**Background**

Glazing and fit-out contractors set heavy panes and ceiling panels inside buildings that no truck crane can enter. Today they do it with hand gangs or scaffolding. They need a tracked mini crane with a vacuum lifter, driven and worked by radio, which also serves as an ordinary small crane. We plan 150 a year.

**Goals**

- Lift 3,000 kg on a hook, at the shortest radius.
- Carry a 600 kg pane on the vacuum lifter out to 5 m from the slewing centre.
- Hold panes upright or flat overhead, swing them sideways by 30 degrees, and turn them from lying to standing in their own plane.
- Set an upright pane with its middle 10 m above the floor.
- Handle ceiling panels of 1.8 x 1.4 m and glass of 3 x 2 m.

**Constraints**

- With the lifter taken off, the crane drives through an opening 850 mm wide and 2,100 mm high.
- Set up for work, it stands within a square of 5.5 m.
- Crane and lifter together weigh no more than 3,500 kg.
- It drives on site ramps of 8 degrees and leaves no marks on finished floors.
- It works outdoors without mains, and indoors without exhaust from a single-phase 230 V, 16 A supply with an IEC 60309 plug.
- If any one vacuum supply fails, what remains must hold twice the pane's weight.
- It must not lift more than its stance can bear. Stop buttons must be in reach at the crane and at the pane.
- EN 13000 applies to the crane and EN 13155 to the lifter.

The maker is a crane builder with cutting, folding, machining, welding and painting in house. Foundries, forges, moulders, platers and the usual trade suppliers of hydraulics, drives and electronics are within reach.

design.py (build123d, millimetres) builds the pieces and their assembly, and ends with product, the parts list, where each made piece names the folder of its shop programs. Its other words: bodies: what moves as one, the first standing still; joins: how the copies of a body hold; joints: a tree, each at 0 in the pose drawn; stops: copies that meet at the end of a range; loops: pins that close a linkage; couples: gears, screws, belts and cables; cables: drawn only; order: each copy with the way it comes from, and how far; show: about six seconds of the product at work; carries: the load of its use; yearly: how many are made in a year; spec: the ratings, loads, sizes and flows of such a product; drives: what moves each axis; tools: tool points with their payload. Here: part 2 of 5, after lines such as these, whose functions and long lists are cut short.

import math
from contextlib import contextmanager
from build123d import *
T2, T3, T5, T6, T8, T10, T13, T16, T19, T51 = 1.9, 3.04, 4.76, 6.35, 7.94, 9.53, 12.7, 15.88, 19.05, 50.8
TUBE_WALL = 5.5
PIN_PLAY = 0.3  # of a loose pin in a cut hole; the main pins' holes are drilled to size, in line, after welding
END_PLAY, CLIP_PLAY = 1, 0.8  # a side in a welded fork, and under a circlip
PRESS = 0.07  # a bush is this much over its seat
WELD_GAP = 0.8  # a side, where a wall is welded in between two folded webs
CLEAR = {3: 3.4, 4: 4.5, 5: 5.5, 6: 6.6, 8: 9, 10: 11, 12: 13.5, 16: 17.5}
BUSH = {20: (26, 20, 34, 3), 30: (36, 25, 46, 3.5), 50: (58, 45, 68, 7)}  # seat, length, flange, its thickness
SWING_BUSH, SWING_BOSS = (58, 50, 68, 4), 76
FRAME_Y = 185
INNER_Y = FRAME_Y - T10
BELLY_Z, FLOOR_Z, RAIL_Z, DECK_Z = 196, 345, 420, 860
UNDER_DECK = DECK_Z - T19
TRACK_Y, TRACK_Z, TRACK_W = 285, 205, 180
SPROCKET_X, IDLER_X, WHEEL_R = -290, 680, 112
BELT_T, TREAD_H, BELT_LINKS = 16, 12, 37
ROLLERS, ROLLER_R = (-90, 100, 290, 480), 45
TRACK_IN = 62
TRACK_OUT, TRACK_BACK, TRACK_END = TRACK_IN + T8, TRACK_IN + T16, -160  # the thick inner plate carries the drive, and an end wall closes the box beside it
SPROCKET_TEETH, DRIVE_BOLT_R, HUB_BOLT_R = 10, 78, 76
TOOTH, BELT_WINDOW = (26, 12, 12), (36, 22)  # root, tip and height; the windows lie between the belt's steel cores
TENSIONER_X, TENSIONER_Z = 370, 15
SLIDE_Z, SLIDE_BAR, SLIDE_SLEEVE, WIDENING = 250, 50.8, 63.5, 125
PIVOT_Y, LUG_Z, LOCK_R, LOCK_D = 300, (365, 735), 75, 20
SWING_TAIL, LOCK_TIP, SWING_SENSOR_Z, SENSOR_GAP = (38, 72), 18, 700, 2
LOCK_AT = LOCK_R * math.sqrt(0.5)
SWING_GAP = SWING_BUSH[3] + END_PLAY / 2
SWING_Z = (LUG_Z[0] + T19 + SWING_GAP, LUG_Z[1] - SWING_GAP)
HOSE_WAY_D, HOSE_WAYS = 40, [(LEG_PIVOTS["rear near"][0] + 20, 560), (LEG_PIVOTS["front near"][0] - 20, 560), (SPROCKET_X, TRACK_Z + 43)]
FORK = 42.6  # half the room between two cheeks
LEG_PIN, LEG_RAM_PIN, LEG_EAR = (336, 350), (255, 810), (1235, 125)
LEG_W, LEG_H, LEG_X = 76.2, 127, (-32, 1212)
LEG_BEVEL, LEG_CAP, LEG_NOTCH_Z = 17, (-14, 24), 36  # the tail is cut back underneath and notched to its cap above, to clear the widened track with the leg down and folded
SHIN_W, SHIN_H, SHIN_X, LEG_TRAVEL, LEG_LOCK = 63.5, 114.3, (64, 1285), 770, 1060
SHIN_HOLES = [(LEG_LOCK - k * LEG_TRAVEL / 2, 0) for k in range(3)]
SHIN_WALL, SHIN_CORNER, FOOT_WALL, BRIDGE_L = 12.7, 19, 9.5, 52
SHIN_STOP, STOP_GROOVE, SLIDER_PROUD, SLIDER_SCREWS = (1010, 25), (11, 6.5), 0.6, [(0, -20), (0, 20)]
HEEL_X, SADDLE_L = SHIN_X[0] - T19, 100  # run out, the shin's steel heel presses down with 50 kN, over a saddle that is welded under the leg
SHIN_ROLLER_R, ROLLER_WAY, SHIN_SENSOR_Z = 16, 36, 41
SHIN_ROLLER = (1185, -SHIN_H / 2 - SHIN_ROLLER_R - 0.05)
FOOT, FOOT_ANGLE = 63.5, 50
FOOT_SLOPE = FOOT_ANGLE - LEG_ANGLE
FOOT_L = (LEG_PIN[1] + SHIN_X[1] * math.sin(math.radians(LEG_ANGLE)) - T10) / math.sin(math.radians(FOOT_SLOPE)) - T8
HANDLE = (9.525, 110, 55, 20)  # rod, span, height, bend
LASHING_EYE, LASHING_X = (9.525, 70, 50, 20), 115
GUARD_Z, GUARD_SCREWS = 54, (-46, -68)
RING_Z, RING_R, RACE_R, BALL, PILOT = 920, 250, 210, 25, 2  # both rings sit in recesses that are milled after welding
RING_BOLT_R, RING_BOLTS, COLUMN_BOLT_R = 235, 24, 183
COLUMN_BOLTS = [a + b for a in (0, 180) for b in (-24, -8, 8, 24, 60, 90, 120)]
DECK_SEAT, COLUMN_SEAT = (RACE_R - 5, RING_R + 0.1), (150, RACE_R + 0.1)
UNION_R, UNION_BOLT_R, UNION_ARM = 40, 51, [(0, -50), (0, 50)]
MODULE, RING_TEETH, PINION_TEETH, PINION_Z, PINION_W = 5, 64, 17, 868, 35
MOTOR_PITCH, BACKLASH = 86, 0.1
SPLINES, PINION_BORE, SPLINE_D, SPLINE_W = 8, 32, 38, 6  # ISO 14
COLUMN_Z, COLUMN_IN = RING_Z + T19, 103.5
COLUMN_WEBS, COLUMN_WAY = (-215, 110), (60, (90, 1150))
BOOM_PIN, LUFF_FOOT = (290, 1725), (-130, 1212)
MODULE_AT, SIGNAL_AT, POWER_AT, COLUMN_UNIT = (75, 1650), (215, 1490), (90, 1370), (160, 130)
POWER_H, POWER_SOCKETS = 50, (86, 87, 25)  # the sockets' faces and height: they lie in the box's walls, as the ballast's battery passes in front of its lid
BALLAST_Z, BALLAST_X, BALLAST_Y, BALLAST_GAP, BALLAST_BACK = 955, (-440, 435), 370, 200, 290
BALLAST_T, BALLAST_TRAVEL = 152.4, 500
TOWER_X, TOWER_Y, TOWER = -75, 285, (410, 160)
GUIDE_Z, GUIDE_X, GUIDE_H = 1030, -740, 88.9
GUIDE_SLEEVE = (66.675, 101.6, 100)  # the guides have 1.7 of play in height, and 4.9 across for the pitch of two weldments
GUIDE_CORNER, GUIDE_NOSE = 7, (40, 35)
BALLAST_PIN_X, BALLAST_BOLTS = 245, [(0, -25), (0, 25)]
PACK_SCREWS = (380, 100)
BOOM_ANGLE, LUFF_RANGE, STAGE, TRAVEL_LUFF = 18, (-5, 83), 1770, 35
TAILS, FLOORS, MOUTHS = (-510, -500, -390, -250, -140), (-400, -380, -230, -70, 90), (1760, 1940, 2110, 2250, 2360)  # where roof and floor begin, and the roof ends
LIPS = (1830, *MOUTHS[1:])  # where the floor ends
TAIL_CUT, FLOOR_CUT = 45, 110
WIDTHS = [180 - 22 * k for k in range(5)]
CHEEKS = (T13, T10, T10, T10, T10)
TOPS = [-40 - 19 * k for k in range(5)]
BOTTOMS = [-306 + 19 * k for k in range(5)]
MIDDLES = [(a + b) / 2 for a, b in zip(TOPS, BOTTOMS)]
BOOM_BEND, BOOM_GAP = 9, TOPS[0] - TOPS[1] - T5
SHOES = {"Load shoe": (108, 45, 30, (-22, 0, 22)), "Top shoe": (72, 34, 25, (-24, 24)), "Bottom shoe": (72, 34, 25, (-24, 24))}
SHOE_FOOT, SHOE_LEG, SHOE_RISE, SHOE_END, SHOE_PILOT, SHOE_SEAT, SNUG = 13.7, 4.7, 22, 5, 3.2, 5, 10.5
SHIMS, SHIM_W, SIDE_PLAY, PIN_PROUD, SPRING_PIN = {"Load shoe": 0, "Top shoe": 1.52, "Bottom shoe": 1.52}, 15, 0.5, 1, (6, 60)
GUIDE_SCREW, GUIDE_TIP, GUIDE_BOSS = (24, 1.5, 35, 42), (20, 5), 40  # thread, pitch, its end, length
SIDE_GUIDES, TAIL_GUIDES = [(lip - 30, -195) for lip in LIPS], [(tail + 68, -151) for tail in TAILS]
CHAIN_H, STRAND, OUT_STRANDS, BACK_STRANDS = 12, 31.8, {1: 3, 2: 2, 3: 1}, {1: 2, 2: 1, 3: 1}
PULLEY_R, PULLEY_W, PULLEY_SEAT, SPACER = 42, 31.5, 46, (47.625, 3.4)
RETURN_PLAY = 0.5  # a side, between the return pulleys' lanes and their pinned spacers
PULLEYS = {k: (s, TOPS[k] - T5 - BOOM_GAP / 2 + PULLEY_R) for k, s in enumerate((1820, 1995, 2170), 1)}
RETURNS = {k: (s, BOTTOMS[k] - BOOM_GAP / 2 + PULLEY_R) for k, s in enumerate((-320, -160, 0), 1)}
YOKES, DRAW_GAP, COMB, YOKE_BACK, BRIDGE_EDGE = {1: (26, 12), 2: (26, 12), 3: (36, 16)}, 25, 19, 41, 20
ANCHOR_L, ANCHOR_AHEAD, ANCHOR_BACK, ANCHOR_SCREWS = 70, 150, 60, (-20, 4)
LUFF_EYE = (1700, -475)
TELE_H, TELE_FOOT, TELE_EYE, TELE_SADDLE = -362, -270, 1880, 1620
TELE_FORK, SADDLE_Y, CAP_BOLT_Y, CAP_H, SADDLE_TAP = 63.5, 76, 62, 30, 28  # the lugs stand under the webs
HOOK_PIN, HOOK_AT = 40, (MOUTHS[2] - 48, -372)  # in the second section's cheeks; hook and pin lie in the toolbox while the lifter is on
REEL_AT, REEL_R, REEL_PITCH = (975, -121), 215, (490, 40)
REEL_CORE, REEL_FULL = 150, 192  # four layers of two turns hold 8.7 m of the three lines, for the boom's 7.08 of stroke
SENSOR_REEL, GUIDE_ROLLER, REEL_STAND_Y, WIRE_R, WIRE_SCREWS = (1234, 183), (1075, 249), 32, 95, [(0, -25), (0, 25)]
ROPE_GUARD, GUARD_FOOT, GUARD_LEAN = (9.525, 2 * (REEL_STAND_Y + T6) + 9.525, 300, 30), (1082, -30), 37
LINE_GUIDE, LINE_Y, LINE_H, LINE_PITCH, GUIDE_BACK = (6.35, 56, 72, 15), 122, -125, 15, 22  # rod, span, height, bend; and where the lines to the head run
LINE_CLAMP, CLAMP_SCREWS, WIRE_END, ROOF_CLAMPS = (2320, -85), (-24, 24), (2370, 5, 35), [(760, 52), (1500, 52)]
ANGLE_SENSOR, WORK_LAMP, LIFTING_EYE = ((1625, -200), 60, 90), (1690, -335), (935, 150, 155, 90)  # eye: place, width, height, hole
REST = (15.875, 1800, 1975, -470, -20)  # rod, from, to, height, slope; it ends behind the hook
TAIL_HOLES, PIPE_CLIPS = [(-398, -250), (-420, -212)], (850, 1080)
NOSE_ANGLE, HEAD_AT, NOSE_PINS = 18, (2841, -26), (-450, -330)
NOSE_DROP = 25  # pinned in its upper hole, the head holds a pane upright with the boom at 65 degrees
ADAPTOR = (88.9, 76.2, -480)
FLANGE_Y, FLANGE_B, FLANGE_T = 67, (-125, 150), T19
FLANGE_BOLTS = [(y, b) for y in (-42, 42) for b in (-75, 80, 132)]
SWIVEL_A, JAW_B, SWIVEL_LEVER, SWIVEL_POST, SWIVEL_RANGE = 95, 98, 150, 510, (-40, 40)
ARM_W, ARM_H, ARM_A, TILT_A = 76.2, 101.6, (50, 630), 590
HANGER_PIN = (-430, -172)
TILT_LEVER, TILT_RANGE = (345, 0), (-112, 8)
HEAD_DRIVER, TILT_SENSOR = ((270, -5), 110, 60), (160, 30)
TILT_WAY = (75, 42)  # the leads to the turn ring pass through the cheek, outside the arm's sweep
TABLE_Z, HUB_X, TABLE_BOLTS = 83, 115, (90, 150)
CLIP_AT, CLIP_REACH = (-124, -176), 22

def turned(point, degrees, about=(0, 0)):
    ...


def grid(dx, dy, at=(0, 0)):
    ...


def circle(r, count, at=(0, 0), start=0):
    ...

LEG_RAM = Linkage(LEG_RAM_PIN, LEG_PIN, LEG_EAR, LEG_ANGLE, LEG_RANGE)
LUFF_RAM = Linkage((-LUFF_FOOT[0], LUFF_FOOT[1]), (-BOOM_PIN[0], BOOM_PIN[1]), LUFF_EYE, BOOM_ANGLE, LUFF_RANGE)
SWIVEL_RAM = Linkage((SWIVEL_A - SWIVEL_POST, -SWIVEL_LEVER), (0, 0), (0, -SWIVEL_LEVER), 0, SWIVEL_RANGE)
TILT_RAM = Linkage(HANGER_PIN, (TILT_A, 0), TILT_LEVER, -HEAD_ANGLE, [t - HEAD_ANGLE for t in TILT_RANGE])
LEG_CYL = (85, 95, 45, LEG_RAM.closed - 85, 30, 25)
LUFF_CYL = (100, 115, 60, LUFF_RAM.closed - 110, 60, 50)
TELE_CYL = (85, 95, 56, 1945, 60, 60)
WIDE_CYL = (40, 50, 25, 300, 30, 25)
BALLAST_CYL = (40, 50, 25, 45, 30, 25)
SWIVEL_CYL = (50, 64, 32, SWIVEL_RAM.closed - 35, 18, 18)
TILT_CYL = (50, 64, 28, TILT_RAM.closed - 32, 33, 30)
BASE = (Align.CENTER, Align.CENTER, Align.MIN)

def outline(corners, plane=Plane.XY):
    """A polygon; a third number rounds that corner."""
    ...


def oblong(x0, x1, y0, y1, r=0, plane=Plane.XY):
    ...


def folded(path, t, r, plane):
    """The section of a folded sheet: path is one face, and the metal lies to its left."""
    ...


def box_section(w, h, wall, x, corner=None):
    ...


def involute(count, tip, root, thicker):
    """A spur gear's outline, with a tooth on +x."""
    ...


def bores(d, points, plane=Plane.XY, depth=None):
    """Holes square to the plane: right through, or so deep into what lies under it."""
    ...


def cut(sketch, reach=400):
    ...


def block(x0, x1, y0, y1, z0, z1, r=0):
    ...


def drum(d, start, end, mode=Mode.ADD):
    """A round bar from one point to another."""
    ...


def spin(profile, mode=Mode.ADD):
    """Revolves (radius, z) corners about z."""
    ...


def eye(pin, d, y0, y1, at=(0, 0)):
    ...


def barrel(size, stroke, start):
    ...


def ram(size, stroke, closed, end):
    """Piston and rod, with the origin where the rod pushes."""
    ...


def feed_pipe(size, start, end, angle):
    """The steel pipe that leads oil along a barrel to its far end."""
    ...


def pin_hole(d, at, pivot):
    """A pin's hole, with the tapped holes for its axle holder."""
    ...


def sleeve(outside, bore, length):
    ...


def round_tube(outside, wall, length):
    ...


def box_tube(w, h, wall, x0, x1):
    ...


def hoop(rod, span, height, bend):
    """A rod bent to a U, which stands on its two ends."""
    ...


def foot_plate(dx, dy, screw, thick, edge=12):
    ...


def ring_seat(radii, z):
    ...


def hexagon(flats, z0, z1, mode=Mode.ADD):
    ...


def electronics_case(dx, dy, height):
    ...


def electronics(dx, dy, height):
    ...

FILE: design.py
def make_slide_bar():
    """Solid: with the track widened and on a kerb, the front bar bends with 4 kN m."""
    with BuildPart() as part:
        half = SLIDE_BAR / 2
        extrude(oblong(-half, half, -half, half, GUIDE_CORNER, Plane.YZ), TRACK_Y - TRACK_BACK + INNER_Y)
    return part.part


ROLLER_L, IDLER_HUB_L = 2 * (TRACK_IN - BUSH[20][3]) - 1, 84


def make_roller():
    with BuildPart() as part:
        z, b, hub, half = ROLLER_L / 2, BUSH[20][0] / 2, 22, 19
        spin([(b + 0.5, -z), (hub, -z), (hub, -half), (ROLLER_R - 2, -half), (ROLLER_R, 2 - half), (ROLLER_R, half - 2), (ROLLER_R - 2, half), (hub, half), (hub, z), (b + 0.5, z), (b, z - 0.5), (b, 0.5 - z)])
    return part.part


def make_idler():
    with BuildPart() as part:
        Cylinder(WHEEL_R, T19, align=BASE)
        bores(50.2, [(0, 0)])
        bores(42, circle(66, 6))
    return part.part


def make_idler_hub():
    return sleeve(50, BUSH[20][0], IDLER_HUB_L)


def make_sprocket():
    with BuildPart() as part:
        root, tip, height = TOOTH
        with BuildSketch():
            Circle(WHEEL_R)
            with PolarLocations(0, SPROCKET_TEETH, start_angle=90):
                add(outline([(WHEEL_R - 3, -root / 2), (WHEEL_R + height, -tip / 2, 3), (WHEEL_R + height, tip / 2, 3), (WHEEL_R - 3, root / 2)]))
        extrude(amount=T19)
        bores(130.4, [(0, 0)])
        bores(CLEAR[10], circle(HUB_BOLT_R, 5))
    return part.part


def make_travel_motor():
    """+z points toward the chassis."""
    with BuildPart() as part:
        spin([(0, -30), (30, -30), (30, TRACK_IN - 14), (92, TRACK_IN - 14), (92, TRACK_IN), (60, TRACK_IN), (60, 92), (56, 96), (0, 96)])
        bores(10, circle(DRIVE_BOLT_R, 6))
    return part.part


def make_travel_hub():
    with BuildPart() as part:
        face, back = T19 / 2, TRACK_IN - 14.2
        spin([(0, -72), (58, -72), (65, -65), (65, face), (88, face), (88, face + 14), (65, face + 14), (65, back), (30.05, back), (30.05, -30.2), (0, -30.2)])
        bores(10, circle(HUB_BOLT_R, 5))
    return part.part


def make_tensioner():
    with BuildPart() as part:
        start, fork = TENSIONER_X + T13, IDLER_HUB_L / 2 + BUSH[20][3] + 0.5
        drum(30, (TENSIONER_X, 0, TENSIONER_Z), (start, 0, TENSIONER_Z))
        drum(60, (start, 0, TENSIONER_Z), (540, 0, TENSIONER_Z))
        block(540, IDLER_X + 28, 0.3 - TRACK_IN, TRACK_IN - 0.3, -24, 40)
        cut(oblong(560, IDLER_X + 40, -fork, fork))
        bores(20, [(IDLER_X, 0)], Plane.XZ)
    return part.part


def make_rubber_track():
    with BuildPart() as part:
        span, outer = IDLER_X - SPROCKET_X, WHEEL_R + BELT_T
        for big, small, y0, y1 in ((outer, WHEEL_R, -TRACK_W / 2, TRACK_W / 2), (WHEEL_R, WHEEL_R - 16, 24, 40), (WHEEL_R, WHEEL_R - 16, -40, -24)):
            with BuildSketch(Plane.XZ.offset(y0)):
                SlotCenterToCenter(span, 2 * big)
                SlotCenterToCenter(span, 2 * small, mode=Mode.SUBTRACT)
            extrude(amount=y1 - y0)
        pitch_r = span * SPROCKET_TEETH / math.pi / (BELT_LINKS - SPROCKET_TEETH)
        half = span + math.pi * pitch_r

        def links(shift, r):
            laps = [divmod((k + shift) * 2 * half / BELT_LINKS, half) for k in range(BELT_LINKS)]
            return [Rot(0, 0, 180 * lap) * Pos(min(run, span) - span / 2, 0) * Rot(0, 0, math.degrees(max(run - span, 0) / pitch_r)) * Pos(0, -r) for lap, run in laps]
        for shift, y0 in ((0.25, -TRACK_W / 2), (0.75, BELT_WINDOW[1] / 2 + 1)):  # tread bars, staggered
            with BuildSketch(Plane.XZ.offset(y0)):
                with Locations(*links(shift, outer + TREAD_H / 2 - 1)):
                    Trapezoid(50, TREAD_H + 2, 70, rotation=180)
            extrude(amount=(TRACK_W - BELT_WINDOW[1]) / 2 - 1)
        with BuildSketch(Plane.XZ):
            with Locations(*links(0, WHEEL_R + BELT_T / 2)):
                Rectangle(BELT_WINDOW[0], BELT_T + 8)
        extrude(amount=BELT_WINDOW[1] / 2, both=True, mode=Mode.SUBTRACT)
    return part.part


def make_widening_barrel():
    with BuildPart() as part:
        barrel(WIDE_CYL, WIDENING, 0)
        extrude(oblong(-52, 52, -28, 28, 10, Plane.YZ.offset(-10)), 10)
        bores(CLEAR[8], [(-40, 0), (40, 0)], Plane.YZ)
    return part.part


WIDENER_L = FRAME_Y + TRACK_Y - TRACK_BACK


def make_widening_rod():
    with BuildPart() as part:
        ram(WIDE_CYL, WIDENING, WIDENER_L, 0)
        bores(12, [(0, 0)], Plane.YZ, 26)
    return part.part


# ---- Legs
def make_bracket_cheek():
    with BuildPart() as part:
        (px, pz), (cx, cz), (low, high) = LEG_PIN, LEG_RAM_PIN, SWING_Z
        extrude(outline([(-35, low, 10), (225, low, 30), (px - 20, pz - 50, 40), (px + 60, pz - 50, 45), (px - 30, 620, 100), (cx + 48, cz + 50, 45), (cx - 50, cz + 50, 45), (135, high, 30), (-35, high, 10)]), T10)
        pin_hole(30, LEG_PIN, "leg")
        pin_hole(30, LEG_RAM_PIN, "leg ram")
    return part.part


def make_swing_plate():
    with BuildPart() as part:
        neck, y = SWING_TAIL
        edge = [(180, FORK), (-neck, FORK), (-neck, y, 6), (-y, y, 15), (-LOCK_R - 25, 30, 50)]
        extrude(outline(edge + [(a, -b, *r) for a, b, *r in edge[::-1]]), T19)
        bores(SWING_BUSH[0], [(0, 0)])
        bores(LOCK_D + 0.5, [(-LOCK_R, 0)])
        bores(30, [(122, 0)])  # hose way
    return part.part


def make_swing_boss():
    """Its seat is bored in one pass with the swing plate's, after welding."""
    return sleeve(SWING_BOSS, SWING_BUSH[0], SWING_BUSH[1] - T19)


def make_bracket_web():
    with BuildPart() as part:
        extrude(oblong(-FORK, FORK, SWING_Z[0] + T19, SWING_Z[1] - T19), T8)
    return part.part


def make_leg_tube():
    with BuildPart() as part:
        extrude(box_section(LEG_W, LEG_H, TUBE_WALL, LEG_X[0] - LEG_H), LEG_X[1] - LEG_X[0] + LEG_H)
        split(bisect_by=Plane((LEG_X[0], 0, 0), z_dir=Vector(1, 0, 0).rotate(Axis.Y, -LEG_BEVEL)), keep=Keep.TOP)
        cut(oblong(LEG_X[0] - LEG_H, LEG_CAP[0], LEG_NOTCH_Z, LEG_H, plane=Plane.XZ))
        bores(50, [(0, 0)], Plane.XZ)
        bores(LOCK_D + 0.5, [(LEG_LOCK, 0)], Plane.XZ)
        bores(10, [SHIN_STOP], Plane.XZ.offset(LEG_W / 2), LEG_W / 2)
        bores(ROLLER_WAY, [(SHIN_ROLLER[0], 0)], depth=LEG_H)
    return part.part


def make_leg_cap():
    with BuildPart() as part:
        y, z = LEG_W / 2 - TUBE_WALL, LEG_H / 2 - TUBE_WALL
        extrude(outline([(-y, LEG_CAP[1]), (y, LEG_CAP[1]), (y, z, TUBE_WALL), (-y, z, TUBE_WALL)]), T6)
        bores(18, [(0, SHIN_SENSOR_Z)])
    return part.part


def barrel_sensor(d, reach, tail):
    with BuildPart() as part:
        hexagon(d + 6, 0, 6)
        drum(d, (0, 0, -reach), (0, 0, tail))
    return part.part


def make_shin_sensor():
    return barrel_sensor(18, 20, 22)


SWING_REACH, SWING_PLUG = PIVOT_Y - FRAME_Y - LOCK_AT - LOCK_D / 2 - SENSOR_GAP, T10 + 15


def make_swing_sensor():
    return barrel_sensor(18, SWING_PLUG, SWING_REACH)


def make_pin_sleeve():
    return sleeve(49.9, BUSH[30][0], LEG_W)


def make_leg_ear():
    with BuildPart() as part:
        (x, z), (rx, rz) = LEG_EAR, SHIN_ROLLER
        extrude(outline([(x - 125, -45, 10), (rx - 32, -45, 10), (rx - 14, rz - 16, 12), (rx + 16, rz - 16, 12), (x - 20, -40, 20), (x + 45, 30, 30), (x + 45, z + 42, 40), (x - 42, z + 42, 40),
                         (x - 90, 84, 30), (x - 125, 45, 10)]), T10)
        pin_hole(30, LEG_EAR, "leg ear")
        bores(12, [SHIN_ROLLER])
    return part.part


def make_shin_roller():
    """The shin rides on it while it is drawn out; on the ground it lifts off and bears on the bridge."""
    with BuildPart() as part:
        z, r = LEG_W / 2 - END_PLAY / 2, SHIN_ROLLER_R
        spin([(6.1, -z), (9, -z), (9, -10), (r, -10), (r, 10), (9, 10), (9, z), (6.1, z)])
    return part.part


def make_shin_heel():
    """Its foot is as wide as the leg's floor, and so bears beside the webs."""
    with BuildPart() as part:
        y, top, foot = SHIN_W / 2, SHIN_H / 2, -SHIN_H / 2 - SLIDER_PROUD
        extrude(outline([(-y, foot, TUBE_WALL), (y, foot, TUBE_WALL), (y, top, SHIN_CORNER), (-y, top, SHIN_CORNER)]), T19)
        bores(6, SLIDER_SCREWS)
    return part.part


def make_shin_slider():
    """It guides the tail above and at the sides while it is drawn out, and stays clear of the floor."""
    with BuildPart() as part:
        y, z = SHIN_W / 2 + SLIDER_PROUD, SHIN_H / 2 + SLIDER_PROUD
        extrude(oblong(-y, y, 3 - z, z, SHIN_CORNER), T10)
        bores(CLEAR[6], SLIDER_SCREWS)
    return part.part


def make_leg_saddle():
    with BuildPart() as part:
        extrude(oblong(-SADDLE_L / 2, SADDLE_L / 2, -LEG_W / 2, LEG_W / 2, 6), T13)
    return part.part


def make_leg_bridge():
    with BuildPart() as part:
        extrude(oblong(-BRIDGE_L, 0, -LEG_W / 2, LEG_W / 2), T19)
    return part.part


def shin_blank():
    with BuildPart() as part:
        extrude(box_section(SHIN_W, SHIN_H, SHIN_WALL, SHIN_X[0], SHIN_CORNER), SHIN_X[1] + SHIN_H - SHIN_X[0])
        split(bisect_by=Plane((SHIN_X[1], 0, 0), z_dir=Vector(1, 0, 0).rotate(Axis.Y, FOOT_ANGLE)), keep=Keep.BOTTOM)
        bores(LOCK_D + 0.5, SHIN_HOLES, Plane.XZ)
    return part.part


def make_shin_tube():
    """The stop screw runs in its groove, which ends at the first and the last hole."""
    with BuildPart() as part:
        add(shin_blank())
        with BuildSketch(Plane.XZ.offset(SHIN_W / 2)):
            with Locations((SHIN_STOP[0] - LEG_TRAVEL / 2, SHIN_STOP[1])):
                SlotCenterToCenter(LEG_TRAVEL, STOP_GROOVE[0])
        extrude(amount=-STOP_GROOVE[1], mode=Mode.SUBTRACT)
    return part.part


def make_knee_plate():
    with BuildPart() as part:
        half = SHIN_H / 2 / math.cos(math.radians(FOOT_ANGLE))
        extrude(oblong(-SHIN_W / 2, SHIN_W / 2, -half, half, 15), T8)
    return part.part


def make_foot_tube():
    with BuildPart() as part:
        extrude(box_section(FOOT, FOOT, FOOT_WALL, 0), FOOT_L + FOOT)
        split(bisect_by=Plane((FOOT_L, 0, 0), z_dir=Vector(1, 0, 0).rotate(Axis.Y, 90 - FOOT_SLOPE)), keep=Keep.BOTTOM)
    return part.part


def make_sole():
    with BuildPart() as part:
        extrude(oblong(-55, 55, -48, 48, 25), T10)
        bores(12, [(0, 0)])  # drain
    return part.part


def make_foot_handle():
    return hoop(*HANDLE)


def make_lashing_eye():
    return hoop(*LASHING_EYE)


def lock_pin(length):
    with BuildPart() as part:
        r = LOCK_D / 2
        spin([(0, -length), (r - 2, -length), (r, 4 - length), (r, 0), (16, 0), (16, 20), (14, 22), (5, 22), (5, 27), (0, 27)])
    return part.part


def make_swing_lock_pin():
    return lock_pin(2 * T19 + SWING_GAP + LOCK_TIP)


def make_leg_lock_pin():
    return lock_pin(LEG_W + 14)


def make_leg_barrel():
    with BuildPart() as part:
        barrel(LEG_CYL, LEG_RAM.stroke, 72)
        drum(60, (18, 0, 0), (72, 0, 0))
        block(74, 138, -25, 25, LEG_CYL[1] / 2 - 4, LEG_CYL[1] / 2 + 26, 4)  # check valves and pressure sensor
        feed_pipe(LEG_CYL, 110, LEG_CYL[3] - 110, -90)
        eye(30, 62, END_PLAY - FORK, FORK - END_PLAY)
    return part.part


def make_leg_rod():
    with BuildPart() as part:
        ram(LEG_CYL, LEG_RAM.stroke, LEG_RAM.closed, -20)
        block(-80, -34, -14, 14, 0, GUARD_Z)
        bores(8, [(x, 0) for x in GUARD_SCREWS], Plane.XY.offset(GUARD_Z), 18)
        eye(30, 58, END_PLAY - LEG_W / 2, LEG_W / 2 - END_PLAY)
    return part.part


def make_rod_guard():
    with BuildPart() as part:
        y, rear, front = LEG_CYL[1] / 2 + 3, -690, -34
        extrude(folded([(-y, 0), (-y, GUARD_Z), (y, GUARD_Z), (y, 0)], T3, 4, Plane.YZ.offset(rear)), front - rear)
        for side in (-1, 1):
            cut(oblong(-135, front + 1, side * (y - 9), side * (y + 9)))
        bores(CLEAR[8], [(x, 0) for x in GUARD_SCREWS])
    return part.part


# ---- Slew ring, column and ballast
def race(play):
    return [(RACE_R + play, 30 - BALL / 2 - play), (RACE_R + BALL / 2 + play, 30 - BALL / 2 - play), (RACE_R + BALL / 2 + play, 30 + BALL / 2 + play), (RACE_R + play, 30 + BALL / 2 + play)]


def make_slew_outer_ring():
    with BuildPart() as part:
        spin([(RACE_R + 0.1, -PILOT), (RING_R, -PILOT), (RING_R, 48), (RING_R - 2, 50), (RACE_R + 0.1, 50), *race(0.1)[::-1]])
        bores(CLEAR[12], circle(RING_BOLT_R, RING_BOLTS))
        bores(20, circle(RING_BOLT_R, RING_BOLTS), Plane.XY.offset(50), 13)
    return part.part


RING_TOP = RING_Z - DECK_Z + PILOT


def make_slew_inner_ring():
    with BuildPart() as part:
        low, pitch = PINION_Z - DECK_Z, MODULE * RING_TEETH / 2
        spin([(100, low), (RACE_R, low), *race(0), (RACE_R, RING_TOP), (100, RING_TOP)])
        cut(involute(RING_TEETH, pitch + 1.25 * MODULE, pitch - 0.8 * MODULE, 0.3))
        bores(16, [turned((COLUMN_BOLT_R, 0), a) for a in COLUMN_BOLTS], Plane.XY.offset(RING_TOP), 36)
    return part.part


def make_union_housing():
    with BuildPart() as part:
        spin([(0, -125), (UNION_R, -125), (UNION_R, 0), (62, 0), (62, 10), (UNION_R, 10), (UNION_R, 40), (30.05, 40), (30.05, -100), (0, -100)])
        bores(CLEAR[8], circle(UNION_BOLT_R, 4, start=45))
    return part.part


def make_union_spindle():
    with BuildPart() as part:
        top = RING_Z - DECK_Z
        spin([(0, -99.9), (30, -99.9), (30, 40.1), (35, 40.1), (35, 125), (0, 125)])
        block(-12, 12, -62, 62, top - 15, top, 6)  # the column turns it by this arm
        bores(8, UNION_ARM)
    return part.part


def make_slew_motor():
    with BuildPart() as part:
        block(-55, 55, -55, 55, -14, 0, 10)
        spin([(0, -215), (38, -215), (42, -211), (42, -14), (30, -14), (30, 12), (0, 12)])
        block(-65, -35, -30, 30, -205, -150, 4)  # brake valve and ports
        bores(CLEAR[10], grid(MOTOR_PITCH, MOTOR_PITCH), Plane.XY, 14)
        bores(44.1, [(0, 0)], Plane.XY.offset(12), 72)
    return part.part


SEAT_Z = PINION_Z - UNDER_DECK


def spline_corners(play=0):
    root, tip, half = PINION_BORE / 2 - 2, SPLINE_D / 2 - play, SPLINE_W / 2 - play
    return [turned(p, 360 * k / SPLINES) for k in range(SPLINES) for p in ((root, -half), (tip, -half), (tip, half), (root, half))]


def make_slew_shaft():
    with BuildPart() as part:
        top, core = SEAT_Z + PINION_W - 1, PINION_BORE / 2 - 0.1
        spin([(0, -59.9), (22, -59.9), (22, SEAT_Z), (core, SEAT_Z), (core, top - 1), (core - 1, top), (0, top)])
        extrude(outline(spline_corners(0.08), Plane.XY.offset(SEAT_Z)), PINION_W - 2)
        bores(10, [(0, 0)], Plane.XY.offset(top), 24)
    return part.part


def make_slew_pinion():
    with BuildPart() as part:
        pitch = MODULE * PINION_TEETH / 2
        root = pitch - 1.25 * MODULE
        extrude(involute(PINION_TEETH, pitch + MODULE, root, -BACKLASH), PINION_W)
        fillet(part.edges().filter_by(Axis.Z).filter_by(lambda e: math.hypot(e.center().X, e.center().Y) < root + 0.1), 0.5 * MODULE)
        bores(PINION_BORE, [(0, 0)])
        cut(outline(spline_corners()))
    return part.part


def make_pinion_washer():
    with BuildPart() as part:
        Cylinder(25, T5, align=BASE)
        bores(CLEAR[10], [(0, 0)])
    return part.part


def column_base_blank():
    with BuildPart() as part:
        extrude(oblong(-245, 255, -RACE_R - 8, RACE_R + 8, 110), T19)
        bores(72, [(0, 0)])
        bores(CLEAR[8], UNION_ARM)
        bores(CLEAR[16], [turned((COLUMN_BOLT_R, 0), a) for a in COLUMN_BOLTS])
    return part.part


def make_column_base():
    with BuildPart() as part:
        add(column_base_blank())
        ring_seat(COLUMN_SEAT, 0)
    return part.part


def make_column_cheek():
    with BuildPart() as part:
        (px, pz), (fx, fz) = BOOM_PIN, LUFF_FOOT
        extrude(outline([(-225, COLUMN_Z), (235, COLUMN_Z), (240, 1330, 150), (px + 95, 1560, 120), (px + 75, pz + 70, 70), (-20, pz + 60, 70), (-60, 1400, 150), (fx - 65, fz + 50, 60), (-225, 1100, 60)]), T16)
        pin_hole(50, BOOM_PIN, "column")
        pin_hole(40, LUFF_FOOT, "column")
        bores(5, grid(*COLUMN_UNIT, MODULE_AT) + grid(*COLUMN_UNIT, POWER_AT))
        bores(COLUMN_WAY[0], [COLUMN_WAY[1]])
    return part.part


def make_column_web():
    with BuildPart() as part:
        extrude(oblong(-COLUMN_IN, COLUMN_IN, COLUMN_Z, 1120), T13)
        bores(BALLAST_CYL[1] + 0.5, [(0, GUIDE_Z)])
        bores(8, [(y, GUIDE_Z) for y in (-40, 40)])
    return part.part


def make_guide_sleeve():
    return box_tube(*GUIDE_SLEEVE[:2], TUBE_WALL, -GUIDE_SLEEVE[2] / 2, GUIDE_SLEEVE[2] / 2)


def make_signal_shelf():
    with BuildPart() as part:
        extrude(outline([(-35, 0), (-35, -72, 20), (35, -72, 20), (35, 0)]), T6)
        bores(22.3, [(0, -38)])
    return part.part


def make_signal_base():
    with BuildPart() as part:
        spin([(0, -20), (10, -20), (10, 0), (22, 0), (27, 12), (27, 45), (8, 45), (8, 250), (27, 250), (27, 280), (20, 290), (0, 290)])
    return part.part


def signal_lamp():
    return round_tube(54, 19, 205 / 3)


def make_green_lamp():
    return signal_lamp()


def make_amber_lamp():
    return signal_lamp()


def make_red_lamp():
    return signal_lamp()


def make_boom_module():
    return electronics(*COLUMN_UNIT, 40)


def make_head_power_box():
    with BuildPart() as part:
        x, y, z = POWER_SOCKETS
        electronics_case(*COLUMN_UNIT, POWER_H)
        block(-25, 25, -y, y, z - 12, z + 12)  # keyed sockets: the battery's above, the slip ring's below
        block(0, x, -25, 25, z - 12, z + 12)  # and the reel's behind
    return part.part


def make_ballast_plate():
    with BuildPart() as part:
        (x0, x1), y, gap = BALLAST_X, BALLAST_Y, BALLAST_GAP
        extrude(outline([(x0, -y, 60), (x1, -y, 290), (x1, y, 290), (x0, y, 60), (x0, gap, 20), (BALLAST_BACK, gap, 15), (BALLAST_BACK, -gap, 15), (x0, -gap, 20)]), BALLAST_T)
    return part.part


def make_tower_plate():
    with BuildPart() as part:
        extrude(oblong(-TOWER[0] / 2, TOWER[0] / 2, -TOWER[1] / 2, TOWER[1] / 2, 15), BALLAST_T)
    return part.part


def make_pack_seat():
    with BuildPart() as part:
        extrude(oblong(6 - TOWER[0] / 2, TOWER[0] / 2 - 6, 8 - TOWER[1] / 2, TOWER[1] / 2 - 8, 12), T19)
        bores(8, grid(*PACK_SCREWS))
    return part.part


def make_head_battery():
    with BuildPart() as part:
        foot_plate(*PACK_SCREWS, 8, 6)
        block(-178, 178, -76, 76, 6, 245, 12)
        block(-202, 202, -36, 36, 6, 245, 6)
        block(-60, 60, -86, -70, 195, 235, 4)  # sockets
        for side in (-1, 1):  # stiffening panels, and the lid's seam
            wall = Plane.XZ.offset(side * 76)
            cut(outline([(-135, 15), (135, 15), (135, 90), (75, 150), (-75, 150), (-135, 90)], wall), 3)
            cut(oblong(-100, 100, 28, 105, 36, wall), 6)
            cut(oblong(-180, 180, 180, 183, plane=wall), 2)
    return part.part


def make_ballast_guide():
    half = GUIDE_H / 2
    with BuildPart() as part:
        extrude(oblong(-T51 / 2, T51 / 2, -half, half, GUIDE_CORNER, Plane.YZ.offset(GUIDE_X)), BALLAST_BACK - GUIDE_X)
        split(bisect_by=Plane((GUIDE_X + GUIDE_NOSE[0], 0, 0), z_dir=Vector(-1, 0, 0).rotate(Axis.Y, -GUIDE_NOSE[1])), keep=Keep.BOTTOM)
    return part.part


def make_ballast_lug():
    with BuildPart() as part:
        extrude(outline([(-25, -45, 15), (BALLAST_BACK - BALLAST_PIN_X, -55), (BALLAST_BACK - BALLAST_PIN_X, 55), (-25, 45, 15)]), T19)
        bores(12, BALLAST_BOLTS)
    return part.part


BALLAST_L = BALLAST_PIN_X - COLUMN_WEBS[1] - T13


def make_ballast_barrel():
    with BuildPart() as part:
        extrude(oblong(-52, 52, -28, 28, 10, Plane.YZ), 10)
        barrel(BALLAST_CYL, BALLAST_TRAVEL, -530)
        bores(CLEAR[8], [(-40, 0), (40, 0)], Plane.YZ)
    return part.part


def make_ballast_rod():
    with BuildPart() as part:
        ram(BALLAST_CYL, BALLAST_TRAVEL, BALLAST_L, -14)
        block(-20, 20, -40, 40, -15, 15, 8)
        bores(CLEAR[12], BALLAST_BOLTS)
    return part.part


# ---- Boom: each section is an upper and a lower folded half, welded along its middle
def shoe_pairs(k, end):
    """A section's corner shoes, inside its mouth or outside its tail: piece, middle, outer corner, and which way is out."""
    y = WIDTHS[k] / 2 + (SHOE_LEG if end == "tail" else -T5)
    half = {piece: SHOE_END + sizes[0] / 2 for piece, sizes in SHOES.items()}
    if end == "mouth":
        return [("Top shoe", MOUTHS[k] - half["Top shoe"], y, TOPS[k] - T5, 1), ("Load shoe", LIPS[k] - half["Load shoe"], y, BOTTOMS[k] + T5, -1)]
    return [("Load shoe", TAILS[k] + half["Load shoe"], y, TOPS[k] + SHOE_FOOT, 1), ("Bottom shoe", FLOORS[k] + 95 + half["Bottom shoe"], y, BOTTOMS[k] - SHOE_FOOT, -1)]


def shoe_spots(piece, s, y):
    return [(s + along, side * (y - SHOES[piece][2])) for side in (-1, 1) for along in SHOES[piece][3]]


def shoe_holes(k, way):
    for end in ["tail"] * (k > 0) + ["mouth"] * (k < 4):
        for piece, s, y, _, out in shoe_pairs(k, end):
            if out == way:
                bores({"Load shoe": SNUG, "Top shoe": CLEAR[4], "Bottom shoe": 5}[piece], shoe_spots(piece, s, y))


def strands(count):
    return [STRAND * (k - (count - 1) / 2) for k in range(count)]


def pulley_slot(s, count, h):
    y = count * STRAND / 2 + 1
    cut(oblong(s - PULLEY_R, s + PULLEY_R, -y, y, 3, Plane.XY.offset(h)), 10)


def anchor_spots(k):
    return [(LIPS[k] - ANCHOR_BACK - along, y) for y in strands(BACK_STRANDS[k + 1]) for along in ANCHOR_SCREWS]


def boom_upper(k):
    with BuildPart() as part:
        y, tail, top, middle = WIDTHS[k] / 2, TAILS[k], TOPS[k], MIDDLES[k]
        extrude(folded([(y, middle), (y, top), (-y, top), (-y, middle)], T5, BOOM_BEND, Plane.YZ.offset(tail)), MOUTHS[k] - tail)
        cut(outline([(tail - 1, top + 0.4 * (middle - top)), (tail + TAIL_CUT, middle - 1), (tail - 1, middle - 1)], Plane.XZ))
        shoe_holes(k, 1)
        if k in PULLEYS:
            pulley_slot(PULLEYS[k][0], OUT_STRANDS[k], top)
        if k == 0:
            bores(5, [(s, y - CLIP_REACH) for s, y in ROOF_CLAMPS])
        else:
            bores(GUIDE_SCREW[0] + 1, [TAIL_GUIDES[k]], Plane.XZ)
    return part.part

def boom_lower(k):
    with BuildPart() as part:
        y, floor, bottom, middle = WIDTHS[k] / 2, FLOORS[k], BOTTOMS[k], MIDDLES[k]
        start = max(TAILS[k] + TAIL_CUT, floor - FLOOR_CUT)
        extrude(folded([(-y, middle), (-y, bottom), (y, bottom), (y, middle)], T5, BOOM_BEND, Plane.YZ.offset(start)), LIPS[k] - start)
        cut(outline([(start - 1, middle + 1), (start, middle), (floor, bottom + 20), (floor, bottom - 1), (start - 1, bottom - 1)], Plane.XZ))
        shoe_holes(k, -1)
        if k < 4:
            bores(GUIDE_SCREW[0] + 1, [SIDE_GUIDES[k]], Plane.XZ)
        if k == 0:
            bores(14, TAIL_HOLES, Plane.XZ)
        if k + 1 in RETURNS:
            bores(SNUG, anchor_spots(k))
        if k in RETURNS:
            pulley_slot(RETURNS[k][0], BACK_STRANDS[k], bottom)
            bores(40, [RETURNS[k]], Plane.XZ)
            bores(CLEAR[SPRING_PIN[0]], [(RETURNS[k][0], y) for y in return_pin_holes(k)])
    return part.part


def make_base_upper_half():
    return boom_upper(0)


def make_base_lower_half():
    return boom_lower(0)


def make_first_upper_half():
    return boom_upper(1)


def make_first_lower_half():
    return boom_lower(1)


def make_second_upper_half():
    return boom_upper(2)


def make_second_lower_half():
    return boom_lower(2)


def make_third_upper_half():
    return boom_upper(3)


def make_third_lower_half():
    return boom_lower(3)


def make_fourth_upper_half():
    return boom_upper(4)


def make_fourth_lower_half():
    return boom_lower(4)


def make_base_mouth_cheek():
    with BuildPart() as part:
        (x, z), mouth, lip = LUFF_EYE, MOUTHS[0], LIPS[0]
        extrude(outline([(mouth, z - 45, 45), (mouth, -370, 20), (lip, -320, 15), (lip, MIDDLES[0] + 5, 8), (mouth, MIDDLES[0] + 5, 8), (mouth, 0, 20), (mouth - 40, 57, 30), (mouth - 110, 57, 30),
                         (mouth - 170, TOPS[0] - 20, 20), (1500, -140, 30), (1500, -290, 30), (x - 65, z - 45, 50)]), CHEEKS[0])
        pin_hole(40, LUFF_EYE, "under boom")
        bores(GUIDE_SCREW[0], [SIDE_GUIDES[0]])
        bores(5, grid(*ANGLE_SENSOR[1:], ANGLE_SENSOR[0]))
        bores(22.3, [WORK_LAMP])
    return part.part


def mouth_cheek(k, crown, chin):
    with BuildPart() as part:
        extrude(outline([(MOUTHS[k - 1] + 6, TOPS[k] + 55, 20), *crown, *chin]), CHEEKS[k])
        pin_hole(40, PULLEYS[k], "pulley")
        bores(GUIDE_SCREW[0], [SIDE_GUIDES[k]])
        if k == 1:
            pin_hole(40, (TELE_EYE, TELE_H), "under boom")
        if k == 2:
            bores(HOOK_PIN + PIN_PLAY, [HOOK_AT])
    return part.part


def make_first_cheek():
    rear, step, mouth, seam = MOUTHS[0] + 6, LIPS[0] + 6, MOUTHS[1], MIDDLES[0] + 8
    return mouth_cheek(1, [(mouth - 70, 50, 25), (mouth, 50, 20)], [(mouth, -390, 20), (mouth - 25, -520, 12), (rear + 20, -485, 12), (step, -410, 30), (step, seam, 6), (rear, seam, 6)])


def make_second_cheek():
    rear, mouth = MOUTHS[1] + 6, MOUTHS[2]
    return mouth_cheek(2, [(mouth - 50, 80, 20), (mouth, 80, 15)], [(mouth, -420, 20), (rear + 70, -420, 20), (rear, -300, 20)])


def make_third_cheek():
    rear, mouth = MOUTHS[2] + 6, MOUTHS[3]
    return mouth_cheek(3, [(mouth - 45, 50, 15), (mouth, 50, 15)], [(mouth, -290, 15), (rear, -290, 15)])


def make_nose_cheek():
    with BuildPart() as part:
        rear = MOUTHS[3] + 6
        extrude(outline([(rear, -250, 10), (2420, -250, 60), (2565, -185, 40), (2590, -95, 30), (2490, -60, 60), (2410, 5, 40), (2330, 5, 40), (rear, -70, 15)]), T10)
        holes = [turned((a, 0), NOSE_ANGLE, HEAD_AT) for a in NOSE_PINS]
        bores(30 + PIN_PLAY, holes + [turned((NOSE_PINS[0] - NOSE_PINS[1], 0), NOSE_ANGLE - NOSE_DROP, holes[1])])
        bores(8, [(LINE_CLAMP[0] + x, LINE_CLAMP[1]) for x in CLAMP_SCREWS])
    return part.part


def make_pivot_plate():
    with BuildPart() as part:
        extrude(outline([(-190, -270, 20), (190, -270, 20), (190, -70, 30), (45, 62, 55), (-45, 62, 55), (-190, -70, 30)]), T8)
        bores(76.2, [(0, 0)])
    return part.part


PIVOT_L = 190


def make_pivot_sleeve():
    return sleeve(76, BUSH[50][0], PIVOT_L)


def make_tele_lug():
    with BuildPart() as part:
        extrude(outline([(TELE_FOOT - 80, BOTTOMS[0]), (TELE_FOOT - 42, TELE_H - 44, 38), (TELE_FOOT + 42, TELE_H - 44, 45), (TELE_FOOT + 240, BOTTOMS[0] - 8), (TELE_FOOT + 240, BOTTOMS[0])]), T13)
        pin_hole(40, (TELE_FOOT, TELE_H), "under boom")
    return part.part


SADDLE_BACK = [(SADDLE_Y, BOTTOMS[0] - TELE_H)]
CAP_BACK = [(SADDLE_Y, -CAP_H, 3), (CAP_BOLT_Y - 10, -CAP_H, 2), (30, -TELE_CYL[1] / 2 - 14, 25)]


def saddle_blank(back):
    with BuildPart() as part:
        extrude(outline([(-SADDLE_Y, 0), (SADDLE_Y, 0), *back, *[(-y, *rest) for y, *rest in back[::-1]]]), T19)
        bores(TELE_CYL[1] + 0.6, [(0, 0)])
    return part.part


def saddle_half(back, screw, screw_depth):
    """With the cap on, the barrel cannot bow: run out, the rod buckles at 400 kN."""
    with BuildPart() as part:
        add(saddle_blank(back))
        for y in (-CAP_BOLT_Y, CAP_BOLT_Y):
            drum(screw, (y, 0, T19 / 2), (y, screw_depth, T19 / 2), Mode.SUBTRACT)
    return part.part


def make_tele_saddle():
    return saddle_half(SADDLE_BACK, 10, SADDLE_TAP)


def make_saddle_cap():
    return saddle_half(CAP_BACK, CLEAR[10], -CAP_H)


def make_tele_barrel():
    with BuildPart() as part:
        for x in PIPE_CLIPS:
            pipe = turned((TELE_CYL[1] / 2 + 7, 0), -20)
            drum(TELE_CYL[1] + 4, (x - 8, 0, 0), (x + 8, 0, 0))
            drum(22, (x - 8, *pipe), (x + 8, *pipe))
        barrel(TELE_CYL, STAGE, 38)
        block(24, 40, -30, 30, -20, 20)
        block(250, 320, TELE_CYL[1] / 2 - 4, TELE_CYL[1] / 2 + 34, -30, 18, 4)  # counterbalance valve
        feed_pipe(TELE_CYL, 335, TELE_SADDLE - TELE_FOOT - 40, -20)
        eye(40, 70, END_PLAY - TELE_FORK, TELE_FORK - END_PLAY)
    return part.part


def make_tele_rod():
    with BuildPart() as part:
        ram(TELE_CYL, STAGE, TELE_EYE - TELE_FOOT, -22)
        eye(40, 70, END_PLAY - WIDTHS[1] / 2, WIDTHS[1] / 2 - END_PLAY)
    return part.part


def make_luff_barrel():
    with BuildPart() as part:
        barrel(LUFF_CYL, LUFF_RAM.stroke, 30)
        block(120, 230, LUFF_CYL[1] / 2 - 4, 88, -35, 35)  # counterbalance valve and pressure sensor
        feed_pipe(LUFF_CYL, 245, LUFF_CYL[3] - 80, 10)
        face = LUFF_CYL[3]
        drum(LUFF_CYL[1] + 8, (face - 50, 0, 0), (face - 10, 0, 0))  # gland nut
        drum(LUFF_CYL[2] + 0.1, (face - 50, 0, 0), (face, 0, 0), Mode.SUBTRACT)
        eye(40, 80, END_PLAY - COLUMN_IN, COLUMN_IN - END_PLAY)
    return part.part


def make_luff_rod():
    with BuildPart() as part:
        ram(LUFF_CYL, LUFF_RAM.stroke, LUFF_RAM.closed, -26)
        eye(40, 76, END_PLAY - WIDTHS[0] / 2, WIDTHS[0] / 2 - END_PLAY)
    return part.part


def slide_shoe(piece, hole, counterbore=0):
    """It fills a corner between two sections, so that the load goes straight into their webs."""
    (length, width, row, screws), foot = SHOES[piece], SHOE_FOOT - SHIMS[piece]
    with BuildPart() as part:
        extrude(outline([(0, 0, BOOM_BEND), (width, 0), (width, foot), (SHOE_LEG, foot, BOOM_BEND + T5), (SHOE_LEG, foot + SHOE_RISE), (0, foot + SHOE_RISE)]), length)
        bores(hole, spots := [(row, length / 2 + along) for along in screws], Plane.XZ)
        if counterbore:
            bores(counterbore, spots, Plane.XZ, SHOE_FOOT - SHOE_SEAT)
    return part.part


def make_load_shoe():
    return slide_shoe("Load shoe", 10)


def make_top_shoe():
    return slide_shoe("Top shoe", SHOE_PILOT)


def make_bottom_shoe():
    return slide_shoe("Bottom shoe", CLEAR[5], 10.5)


def make_shoe_shim():
    length, width, row, screws = SHOES["Top shoe"]
    with BuildPart() as part:
        extrude(oblong(-length / 2, length / 2, width - SHIM_W - row, width - row, 1), SHIMS["Top shoe"])
        bores(CLEAR[5], [(along, 0) for along in screws])
    return part.part


def make_guide_screw():
    """Its acetal tip takes up a section's side play."""
    (d, _, end, length), (tip, proud) = GUIDE_SCREW, GUIDE_TIP
    with BuildPart() as part:
        spin([(0, 0), (tip / 2, 0), (tip / 2, proud), (d / 2, proud), (d / 2, end), (0, end)])
        hexagon(17, end, length)
    return part.part


def make_guide_boss():
    with BuildPart() as part:
        extrude(oblong(-GUIDE_BOSS / 2, GUIDE_BOSS / 2, -GUIDE_BOSS / 2, GUIDE_BOSS / 2, 8), T10)
        bores(GUIDE_SCREW[0], [(0, 0)])
    return part.part


def comb(tip, z, lanes):
    """Fingers that take a leaf chain's last links on a cross pin."""
    for y in (lane + slot for lane in lanes for slot in (-8.6, 0, 8.6)):
        cut(oblong(tip - 15, tip + 1, y - 2.2, y + 2.2))
    bores(5.1, [(tip - 7, z)], Plane.XZ)


def chain_block(screws=()):
    with BuildPart() as part:
        block(-ANCHOR_L / 2, ANCHOR_L / 2, -15, 15, 0, T13)
        comb(ANCHOR_L / 2, BOOM_GAP / 2, [0])
        if screws:
            bores(10, [(x, 0) for x in screws])
    return part.part


def make_chain_anchor():
    return chain_block()


def make_return_anchor():
    return chain_block(ANCHOR_SCREWS)


def draw_screws(count):
    return [way * (count * STRAND / 2 + YOKES[count][1] - 1) for way in (-1, 1)]


def chain_tensioner(count):
    with BuildPart() as part:
        depth, bolt = YOKES[count]
        y, z, half = draw_screws(count)[1] + bolt - 1, bolt / 2 + 8, CHAIN_H / 2
        block(-depth, 0, -y, y, -z, z, 2)
        neck = [(-1, half + 4), (0, half + 4), (0, half, 3), (COMB, half)]
        extrude(outline(neck + [(a, -b, *r) for a, b, *r in neck[::-1]], Plane.XZ), strands(count)[-1] + 14, both=True)
        for lane in strands(count)[1:]:
            cut(oblong(COMB - 15, COMB + 5, lane - STRAND + 14, lane - 14, 1.5))
        comb(COMB, 0, strands(count))
        bores(CLEAR[bolt], [(y, 0) for y in draw_screws(count)], Plane.YZ)
    return part.part


def make_single_tensioner():
    return chain_tensioner(1)


def make_twin_tensioner():
    return chain_tensioner(2)


def make_triple_tensioner():
    return chain_tensioner(3)


def anchor_bridge(k):
    """On section k's roof, between its cheeks; the next section's chains pull on it."""
    with BuildPart() as part:
        h = PULLEYS[k + 1][1] + PULLEY_R
        extrude(oblong(-WIDTHS[k] / 2, WIDTHS[k] / 2, TOPS[k], h + BRIDGE_EDGE), T19)
        bores(YOKES[OUT_STRANDS[k + 1]][1], [(y, h) for y in draw_screws(OUT_STRANDS[k + 1])])
    return part.part


def make_base_bridge():
    return anchor_bridge(0)


def make_first_bridge():
    return anchor_bridge(1)


def make_second_bridge():
    return anchor_bridge(2)


def tail_wall(k):
    """In section k's tail; the return chains pull on it."""
    with BuildPart() as part:
        y, floor, h = WIDTHS[k] / 2 - T5 - WELD_GAP, BOTTOMS[k] + T5, RETURNS[k - 1][1] + PULLEY_R
        extrude(outline([(-y, floor, BOOM_BEND), (y, floor, BOOM_BEND), (y, h + 16), (-y, h + 16)]), T19)
        bores(12, [(y, h) for y in draw_screws(BACK_STRANDS[k - 1])])
    return part.part


def make_second_tail_wall():
    return tail_wall(2)


def make_third_tail_wall():
    return tail_wall(3)


def make_fourth_tail_wall():
    return tail_wall(4)


def pulley(rim, root, width, flange, bore):
    z, g = width / 2, width / 2 - flange
    with BuildPart() as part:
        spin([(bore / 2, -z), (rim, -z), (rim, -g), (root, -g), (root, g), (rim, g), (rim, z), (bore / 2, z)])
    return part.part


def make_chain_pulley():
    return pulley(PULLEY_R - 2, PULLEY_R - CHAIN_H / 2, PULLEY_W, 1.5, PULLEY_SEAT)


def make_pulley_bush():
    return sleeve(PULLEY_SEAT + PRESS, 40, 30)


def spacer_length(room, count):
    return math.floor(room - count * STRAND - 1.1) / 2


def tail_spacer_length(k):
    return spacer_length(WIDTHS[k] - 2 * T5, BACK_STRANDS[k]) - RETURN_PLAY


def tail_spacer(k):
    """A spring pin, driven up through the floor, holds it and the return pin from turning and from wandering."""
    with BuildPart() as part:
        add(round_tube(*SPACER, tail_spacer_length(k)))
        bores(SPRING_PIN[0], [(0, tail_spacer_length(k) / 2)], Plane.YZ)
    return part.part


def make_first_tail_spacer():
    return tail_spacer(1)


def make_second_tail_spacer():
    return tail_spacer(2)


def make_third_tail_spacer():
    return tail_spacer(3)


def make_first_spacer():
    return round_tube(*SPACER, spacer_length(WIDTHS[1], OUT_STRANDS[1]))


def make_second_spacer():
    return round_tube(*SPACER, spacer_length(WIDTHS[2], OUT_STRANDS[2]))


def make_third_spacer():
    return round_tube(*SPACER, spacer_length(WIDTHS[3], OUT_STRANDS[3]))


REST_BAR = (REST[0], WIDTHS[1] + 2 * CHEEKS[1] + REST[0], REST[2] - REST[1], 40)


def make_boom_rest():
    return hoop(*REST_BAR)


def make_line_guide():
    return hoop(*LINE_GUIDE)


WIRE_BAIL = (LINE_GUIDE[0], WIDTHS[4] + CHEEKS[4], WIRE_END[2], LINE_GUIDE[3])


def make_wire_bail():
    return hoop(*WIRE_BAIL)


CLAMP_H = 50


def make_line_clamp():
    with BuildPart() as part:
        block(CLAMP_SCREWS[0] - 9, CLAMP_SCREWS[1] + 9, -28, 28, 0, 6, 5)
        block(-14, 14, -28, 28, 6, CLAMP_H + 14)
        bores(CLEAR[8], [(x, 0) for x in CLAMP_SCREWS])
        bores(12, [(0, CLAMP_H)], Plane.YZ)
        bores(10, [(way * LINE_PITCH, CLAMP_H) for way in (-1, 1)], Plane.YZ)
    return part.part


def make_lifting_eye():
    with BuildPart() as part:
        _, width, height, hole = LIFTING_EYE
        extrude(outline([(-width / 2, 0), (width / 2, 0), (width / 2, height, width / 2 - 2), (-width / 2, height, width / 2 - 2)]), T19)
        bores(hole, [(0, height - width / 2)])
    return part.part


def make_eye_pad():
    with BuildPart() as part:
        y = WIDTHS[0] / 2 - BOOM_BEND - T5
        extrude(oblong(-95, 95, -y, y, 15), T13)
    return part.part


def make_angle_sensor():
    return electronics(*ANGLE_SENSOR[1:], 30)


def make_work_lamp():
    with BuildPart() as part:
        spin([(0, -26), (10, -26), (10, 0), (36, 0), (52, 22), (52, 38), (40, 38), (38, 33), (0, 33)])
    return part.part


def make_reel_pad():
    with BuildPart() as part:
        extrude(oblong(-25, 25, -38, 38, 6), T13)
        bores(8, [(0, way * REEL_PITCH[1] / 2) for way in (-1, 1)])
    return part.part


def make_reel_axle():
    with BuildPart() as part:
        foot_plate(*REEL_PITCH, 8, 8, 14)
        spin([(0, 8), (50, 8), (50, 20), (25, 20), (25, 125), (0, 125)])
    return part.part


def make_reel_drum():
    with BuildPart() as part:
        r = REEL_R
        spin([(25.05, 20.2), (r, 20.2), (r, 26), (REEL_CORE, 26), (REEL_CORE, 104), (r, 104), (r, 110, 2), (130, 116), (80, 116), (76, 165, 10), (40, 165), (38, 175), (0, 175), (0, 125.2), (25.05, 125.2)])
        spin([(REEL_CORE, 28), (REEL_FULL, 28, 5), (REEL_FULL, 102, 5), (REEL_CORE, 102)])  # the wound lines
        for x, y in circle(100, 6):  # the spring case's bolts
            drum(14, (x, y, 114), (x, y, 122))
        with BuildSketch(Plane.XY.offset(112)):  # the hood over the lines' way from the hub into the drum
            SlotArc(CenterArc((0, 0), 130, 220, 40), 36)
        extrude(amount=22)
    return part.part


def make_reel_stand():
    with BuildPart() as part:
        (x, z), (gx, gz), top = SENSOR_REEL, GUIDE_ROLLER, TOPS[0]
        extrude(outline([(x - 190, top), (x + 40, top), (x + 5, z - 110, 40), (x + 40, z + 35, 30), (gx - 30, gz + 35, 22), (gx - 30, gz - 15, 15), (x - 70, z - 20, 25), (x - 70, top + 70, 30), (x - 190, top + 70, 10)]), T6)
        bores(20 + PIN_PLAY, [SENSOR_REEL, GUIDE_ROLLER])
        bores(CLEAR[6], [(x + a, z + b) for a, b in WIRE_SCREWS])
    return part.part


def make_rope_guard():
    return hoop(*ROPE_GUARD)


def make_length_sensor():
    """The reel's fixed axle, with the spring's inner end and the encoder."""
    with BuildPart() as part:
        z = REEL_STAND_Y
        spin([(0, -z), (45, -z), (45, -20.2), (15, -20.2), (15, 20.2), (45, 20.2), (45, z), (0, z)])
        bores(6, WIRE_SCREWS)
    return part.part


def make_length_reel():
    with BuildPart() as part:
        spin([(15.05, -20), (112, -20), (112, -15), (WIRE_R, -12), (WIRE_R, 12), (112, 15), (112, 20), (15.05, 20)])
        bores(40, circle(70, 5))
    return part.part


def make_guide_roller():
    return pulley(54, 46, 2 * REEL_STAND_Y - 1, 2.5, 20)


# ---- Manipulator
def make_adaptor_tube():
    with BuildPart() as part:
        extrude(box_section(*ADAPTOR[:2], T8, ADAPTOR[2]), -FLANGE_T - ADAPTOR[2])
        bores(30.5, [(a, 0) for a in NOSE_PINS], Plane.XZ)
    return part.part


def flange(hole):
    with BuildPart() as part:
        extrude(oblong(-FLANGE_Y, FLANGE_Y, *FLANGE_B, 8), FLANGE_T)
        bores(hole, FLANGE_BOLTS)
    return part.part


def make_adaptor_flange():
    return flange(CLEAR[12])


def make_root_plate():
    return flange(12)


def make_adaptor_gusset():
    with BuildPart() as part:
        extrude(outline([(0, 0), (-90, 0), (-90, 10), (-10, 80), (0, 80)]), T10)
    return part.part


def make_jaw():
    with BuildPart() as part:
        extrude(outline([(FLANGE_T, -FLANGE_Y), (SWIVEL_A - 12, -FLANGE_Y), (SWIVEL_A + 40, -42, 39), (SWIVEL_A + 40, 30, 30), (SWIVEL_A + 10, 82, 12), (SWIVEL_A + 36, 118, 20), (SWIVEL_A + 36, SWIVEL_LEVER + 36, 34), (SWIVEL_A - 38, SWIVEL_LEVER + 36, 34), (FLANGE_T, FLANGE_Y)]), T13)
        pin_hole(30, (SWIVEL_A, 0), "swivel")
        pin_hole(30, (SWIVEL_A, SWIVEL_LEVER), "swivel rod")
    return part.part


def make_root_side():
    with BuildPart() as part:
        extrude(outline([(FLANGE_T, -JAW_B), (SWIVEL_A - 12, -JAW_B), (SWIVEL_A - 12, JAW_B), (FLANGE_T, JAW_B)]), T6)
    return part.part


def make_arm_tube():
    with BuildPart() as part:
        extrude(box_section(ARM_W, ARM_H, TUBE_WALL, ARM_A[0]), ARM_A[1] - ARM_A[0])
        bores(50, [(SWIVEL_A, 0)])
        bores(50, [(TILT_A, 0)], Plane.XZ)
    return part.part


SWIVEL_L = 2 * (JAW_B - BUSH[30][3]) - END_PLAY


def make_swivel_sleeve():
    return sleeve(49.9, BUSH[30][0], SWIVEL_L)


def make_hanger():
    with BuildPart() as part:
        a, b = HANGER_PIN
        extrude(outline([(165, 38, 10), (390, 38, 10), (390, -40, 20), (250, -130, 30), (235, b - 30, 20), (a - 30, b - 30, 29), (a - 30, b + 30, 29), (165, b + 30, 25)]), T10)
        pin_hole(30, HANGER_PIN, "hanger")
        bores(5, grid(*HEAD_DRIVER[1:], HEAD_DRIVER[0]))
    return part.part


def make_head_driver():
    return electronics(*HEAD_DRIVER[1:], 40)


def make_actuator_post():
    with BuildPart() as part:
        extrude(outline([(-85, -25, 8), (35, -25, 8), (35, SWIVEL_LEVER + 34, 32), (-35, SWIVEL_LEVER + 34, 32), (-35, 110, 30), (-85, 40, 30)]), T19)
        bores(30 + PIN_PLAY, [(0, SWIVEL_LEVER)])
    return part.part


EAR_B, SWIVEL_RAM_B, CLEVIS = JAW_B + T13, ARM_H / 2 + T19 / 2, 24


def make_swivel_actuator():
    """y runs along its pins, downward."""
    with BuildPart() as part:
        barrel(SWIVEL_CYL, SWIVEL_RAM.stroke, 45)
        extrude(outline([(50, -28), (215, -28), (215, -70, 15), (175, -135, 20), (50, -135, 20)]), 38, both=True)  # motor and gears
        drum(54, (0, -CLEVIS, 0), (0, CLEVIS, 0))
        block(0, 46, -CLEVIS, CLEVIS, -20, 20)
        cut(oblong(-30, 42, -T19 / 2 - 0.4, T19 / 2 + 0.4))
        bores(30, [(0, 0)], Plane.XZ)
    return part.part


def make_swivel_rod():
    with BuildPart() as part:
        ram(SWIVEL_CYL, SWIVEL_RAM.stroke, SWIVEL_RAM.closed, -18)
        eye(30, 52, SWIVEL_RAM_B - JAW_B + END_PLAY, SWIVEL_RAM_B + JAW_B - END_PLAY)
    return part.part


def make_tilt_actuator():
    with BuildPart() as part:
        barrel(TILT_CYL, TILT_RAM.stroke, 19)
        block(TILT_CYL[3] - 110, TILT_CYL[3] - 40, -18, 18, -TILT_CYL[1] / 2 - 26, 3 - TILT_CYL[1] / 2, 3)  # counterbalance valves
        feed_pipe(TILT_CYL, 60, TILT_CYL[3] - 120, -90)
        eye(30, 52, END_PLAY - ARM_W / 2, ARM_W / 2 - END_PLAY)
    return part.part


def make_tilt_rod():
    with BuildPart() as part:
        ram(TILT_CYL, TILT_RAM.stroke, TILT_RAM.closed, -18)
        eye(30, 50, END_PLAY - FORK, FORK - END_PLAY)
    return part.part


def make_tilt_cheek():
    with BuildPart() as part:
        x, z = TILT_LEVER
        extrude(outline([(-48, -48, 45), (150, -30, 200), (x + 36, z - 40, 33), (x + 36, z + 40, 33), (x - 70, TABLE_Z), (-20, TABLE_Z), (-48, 35, 30)]), T10)
        pin_hole(30, (0, 0), "tilt")
        pin_hole(30, TILT_LEVER, "tilt rod")
        bores(5, grid(*ANGLE_SENSOR[:0:-1], TILT_SENSOR))
        bores(HOSE_WAY_D, [TILT_WAY])
    return part.part
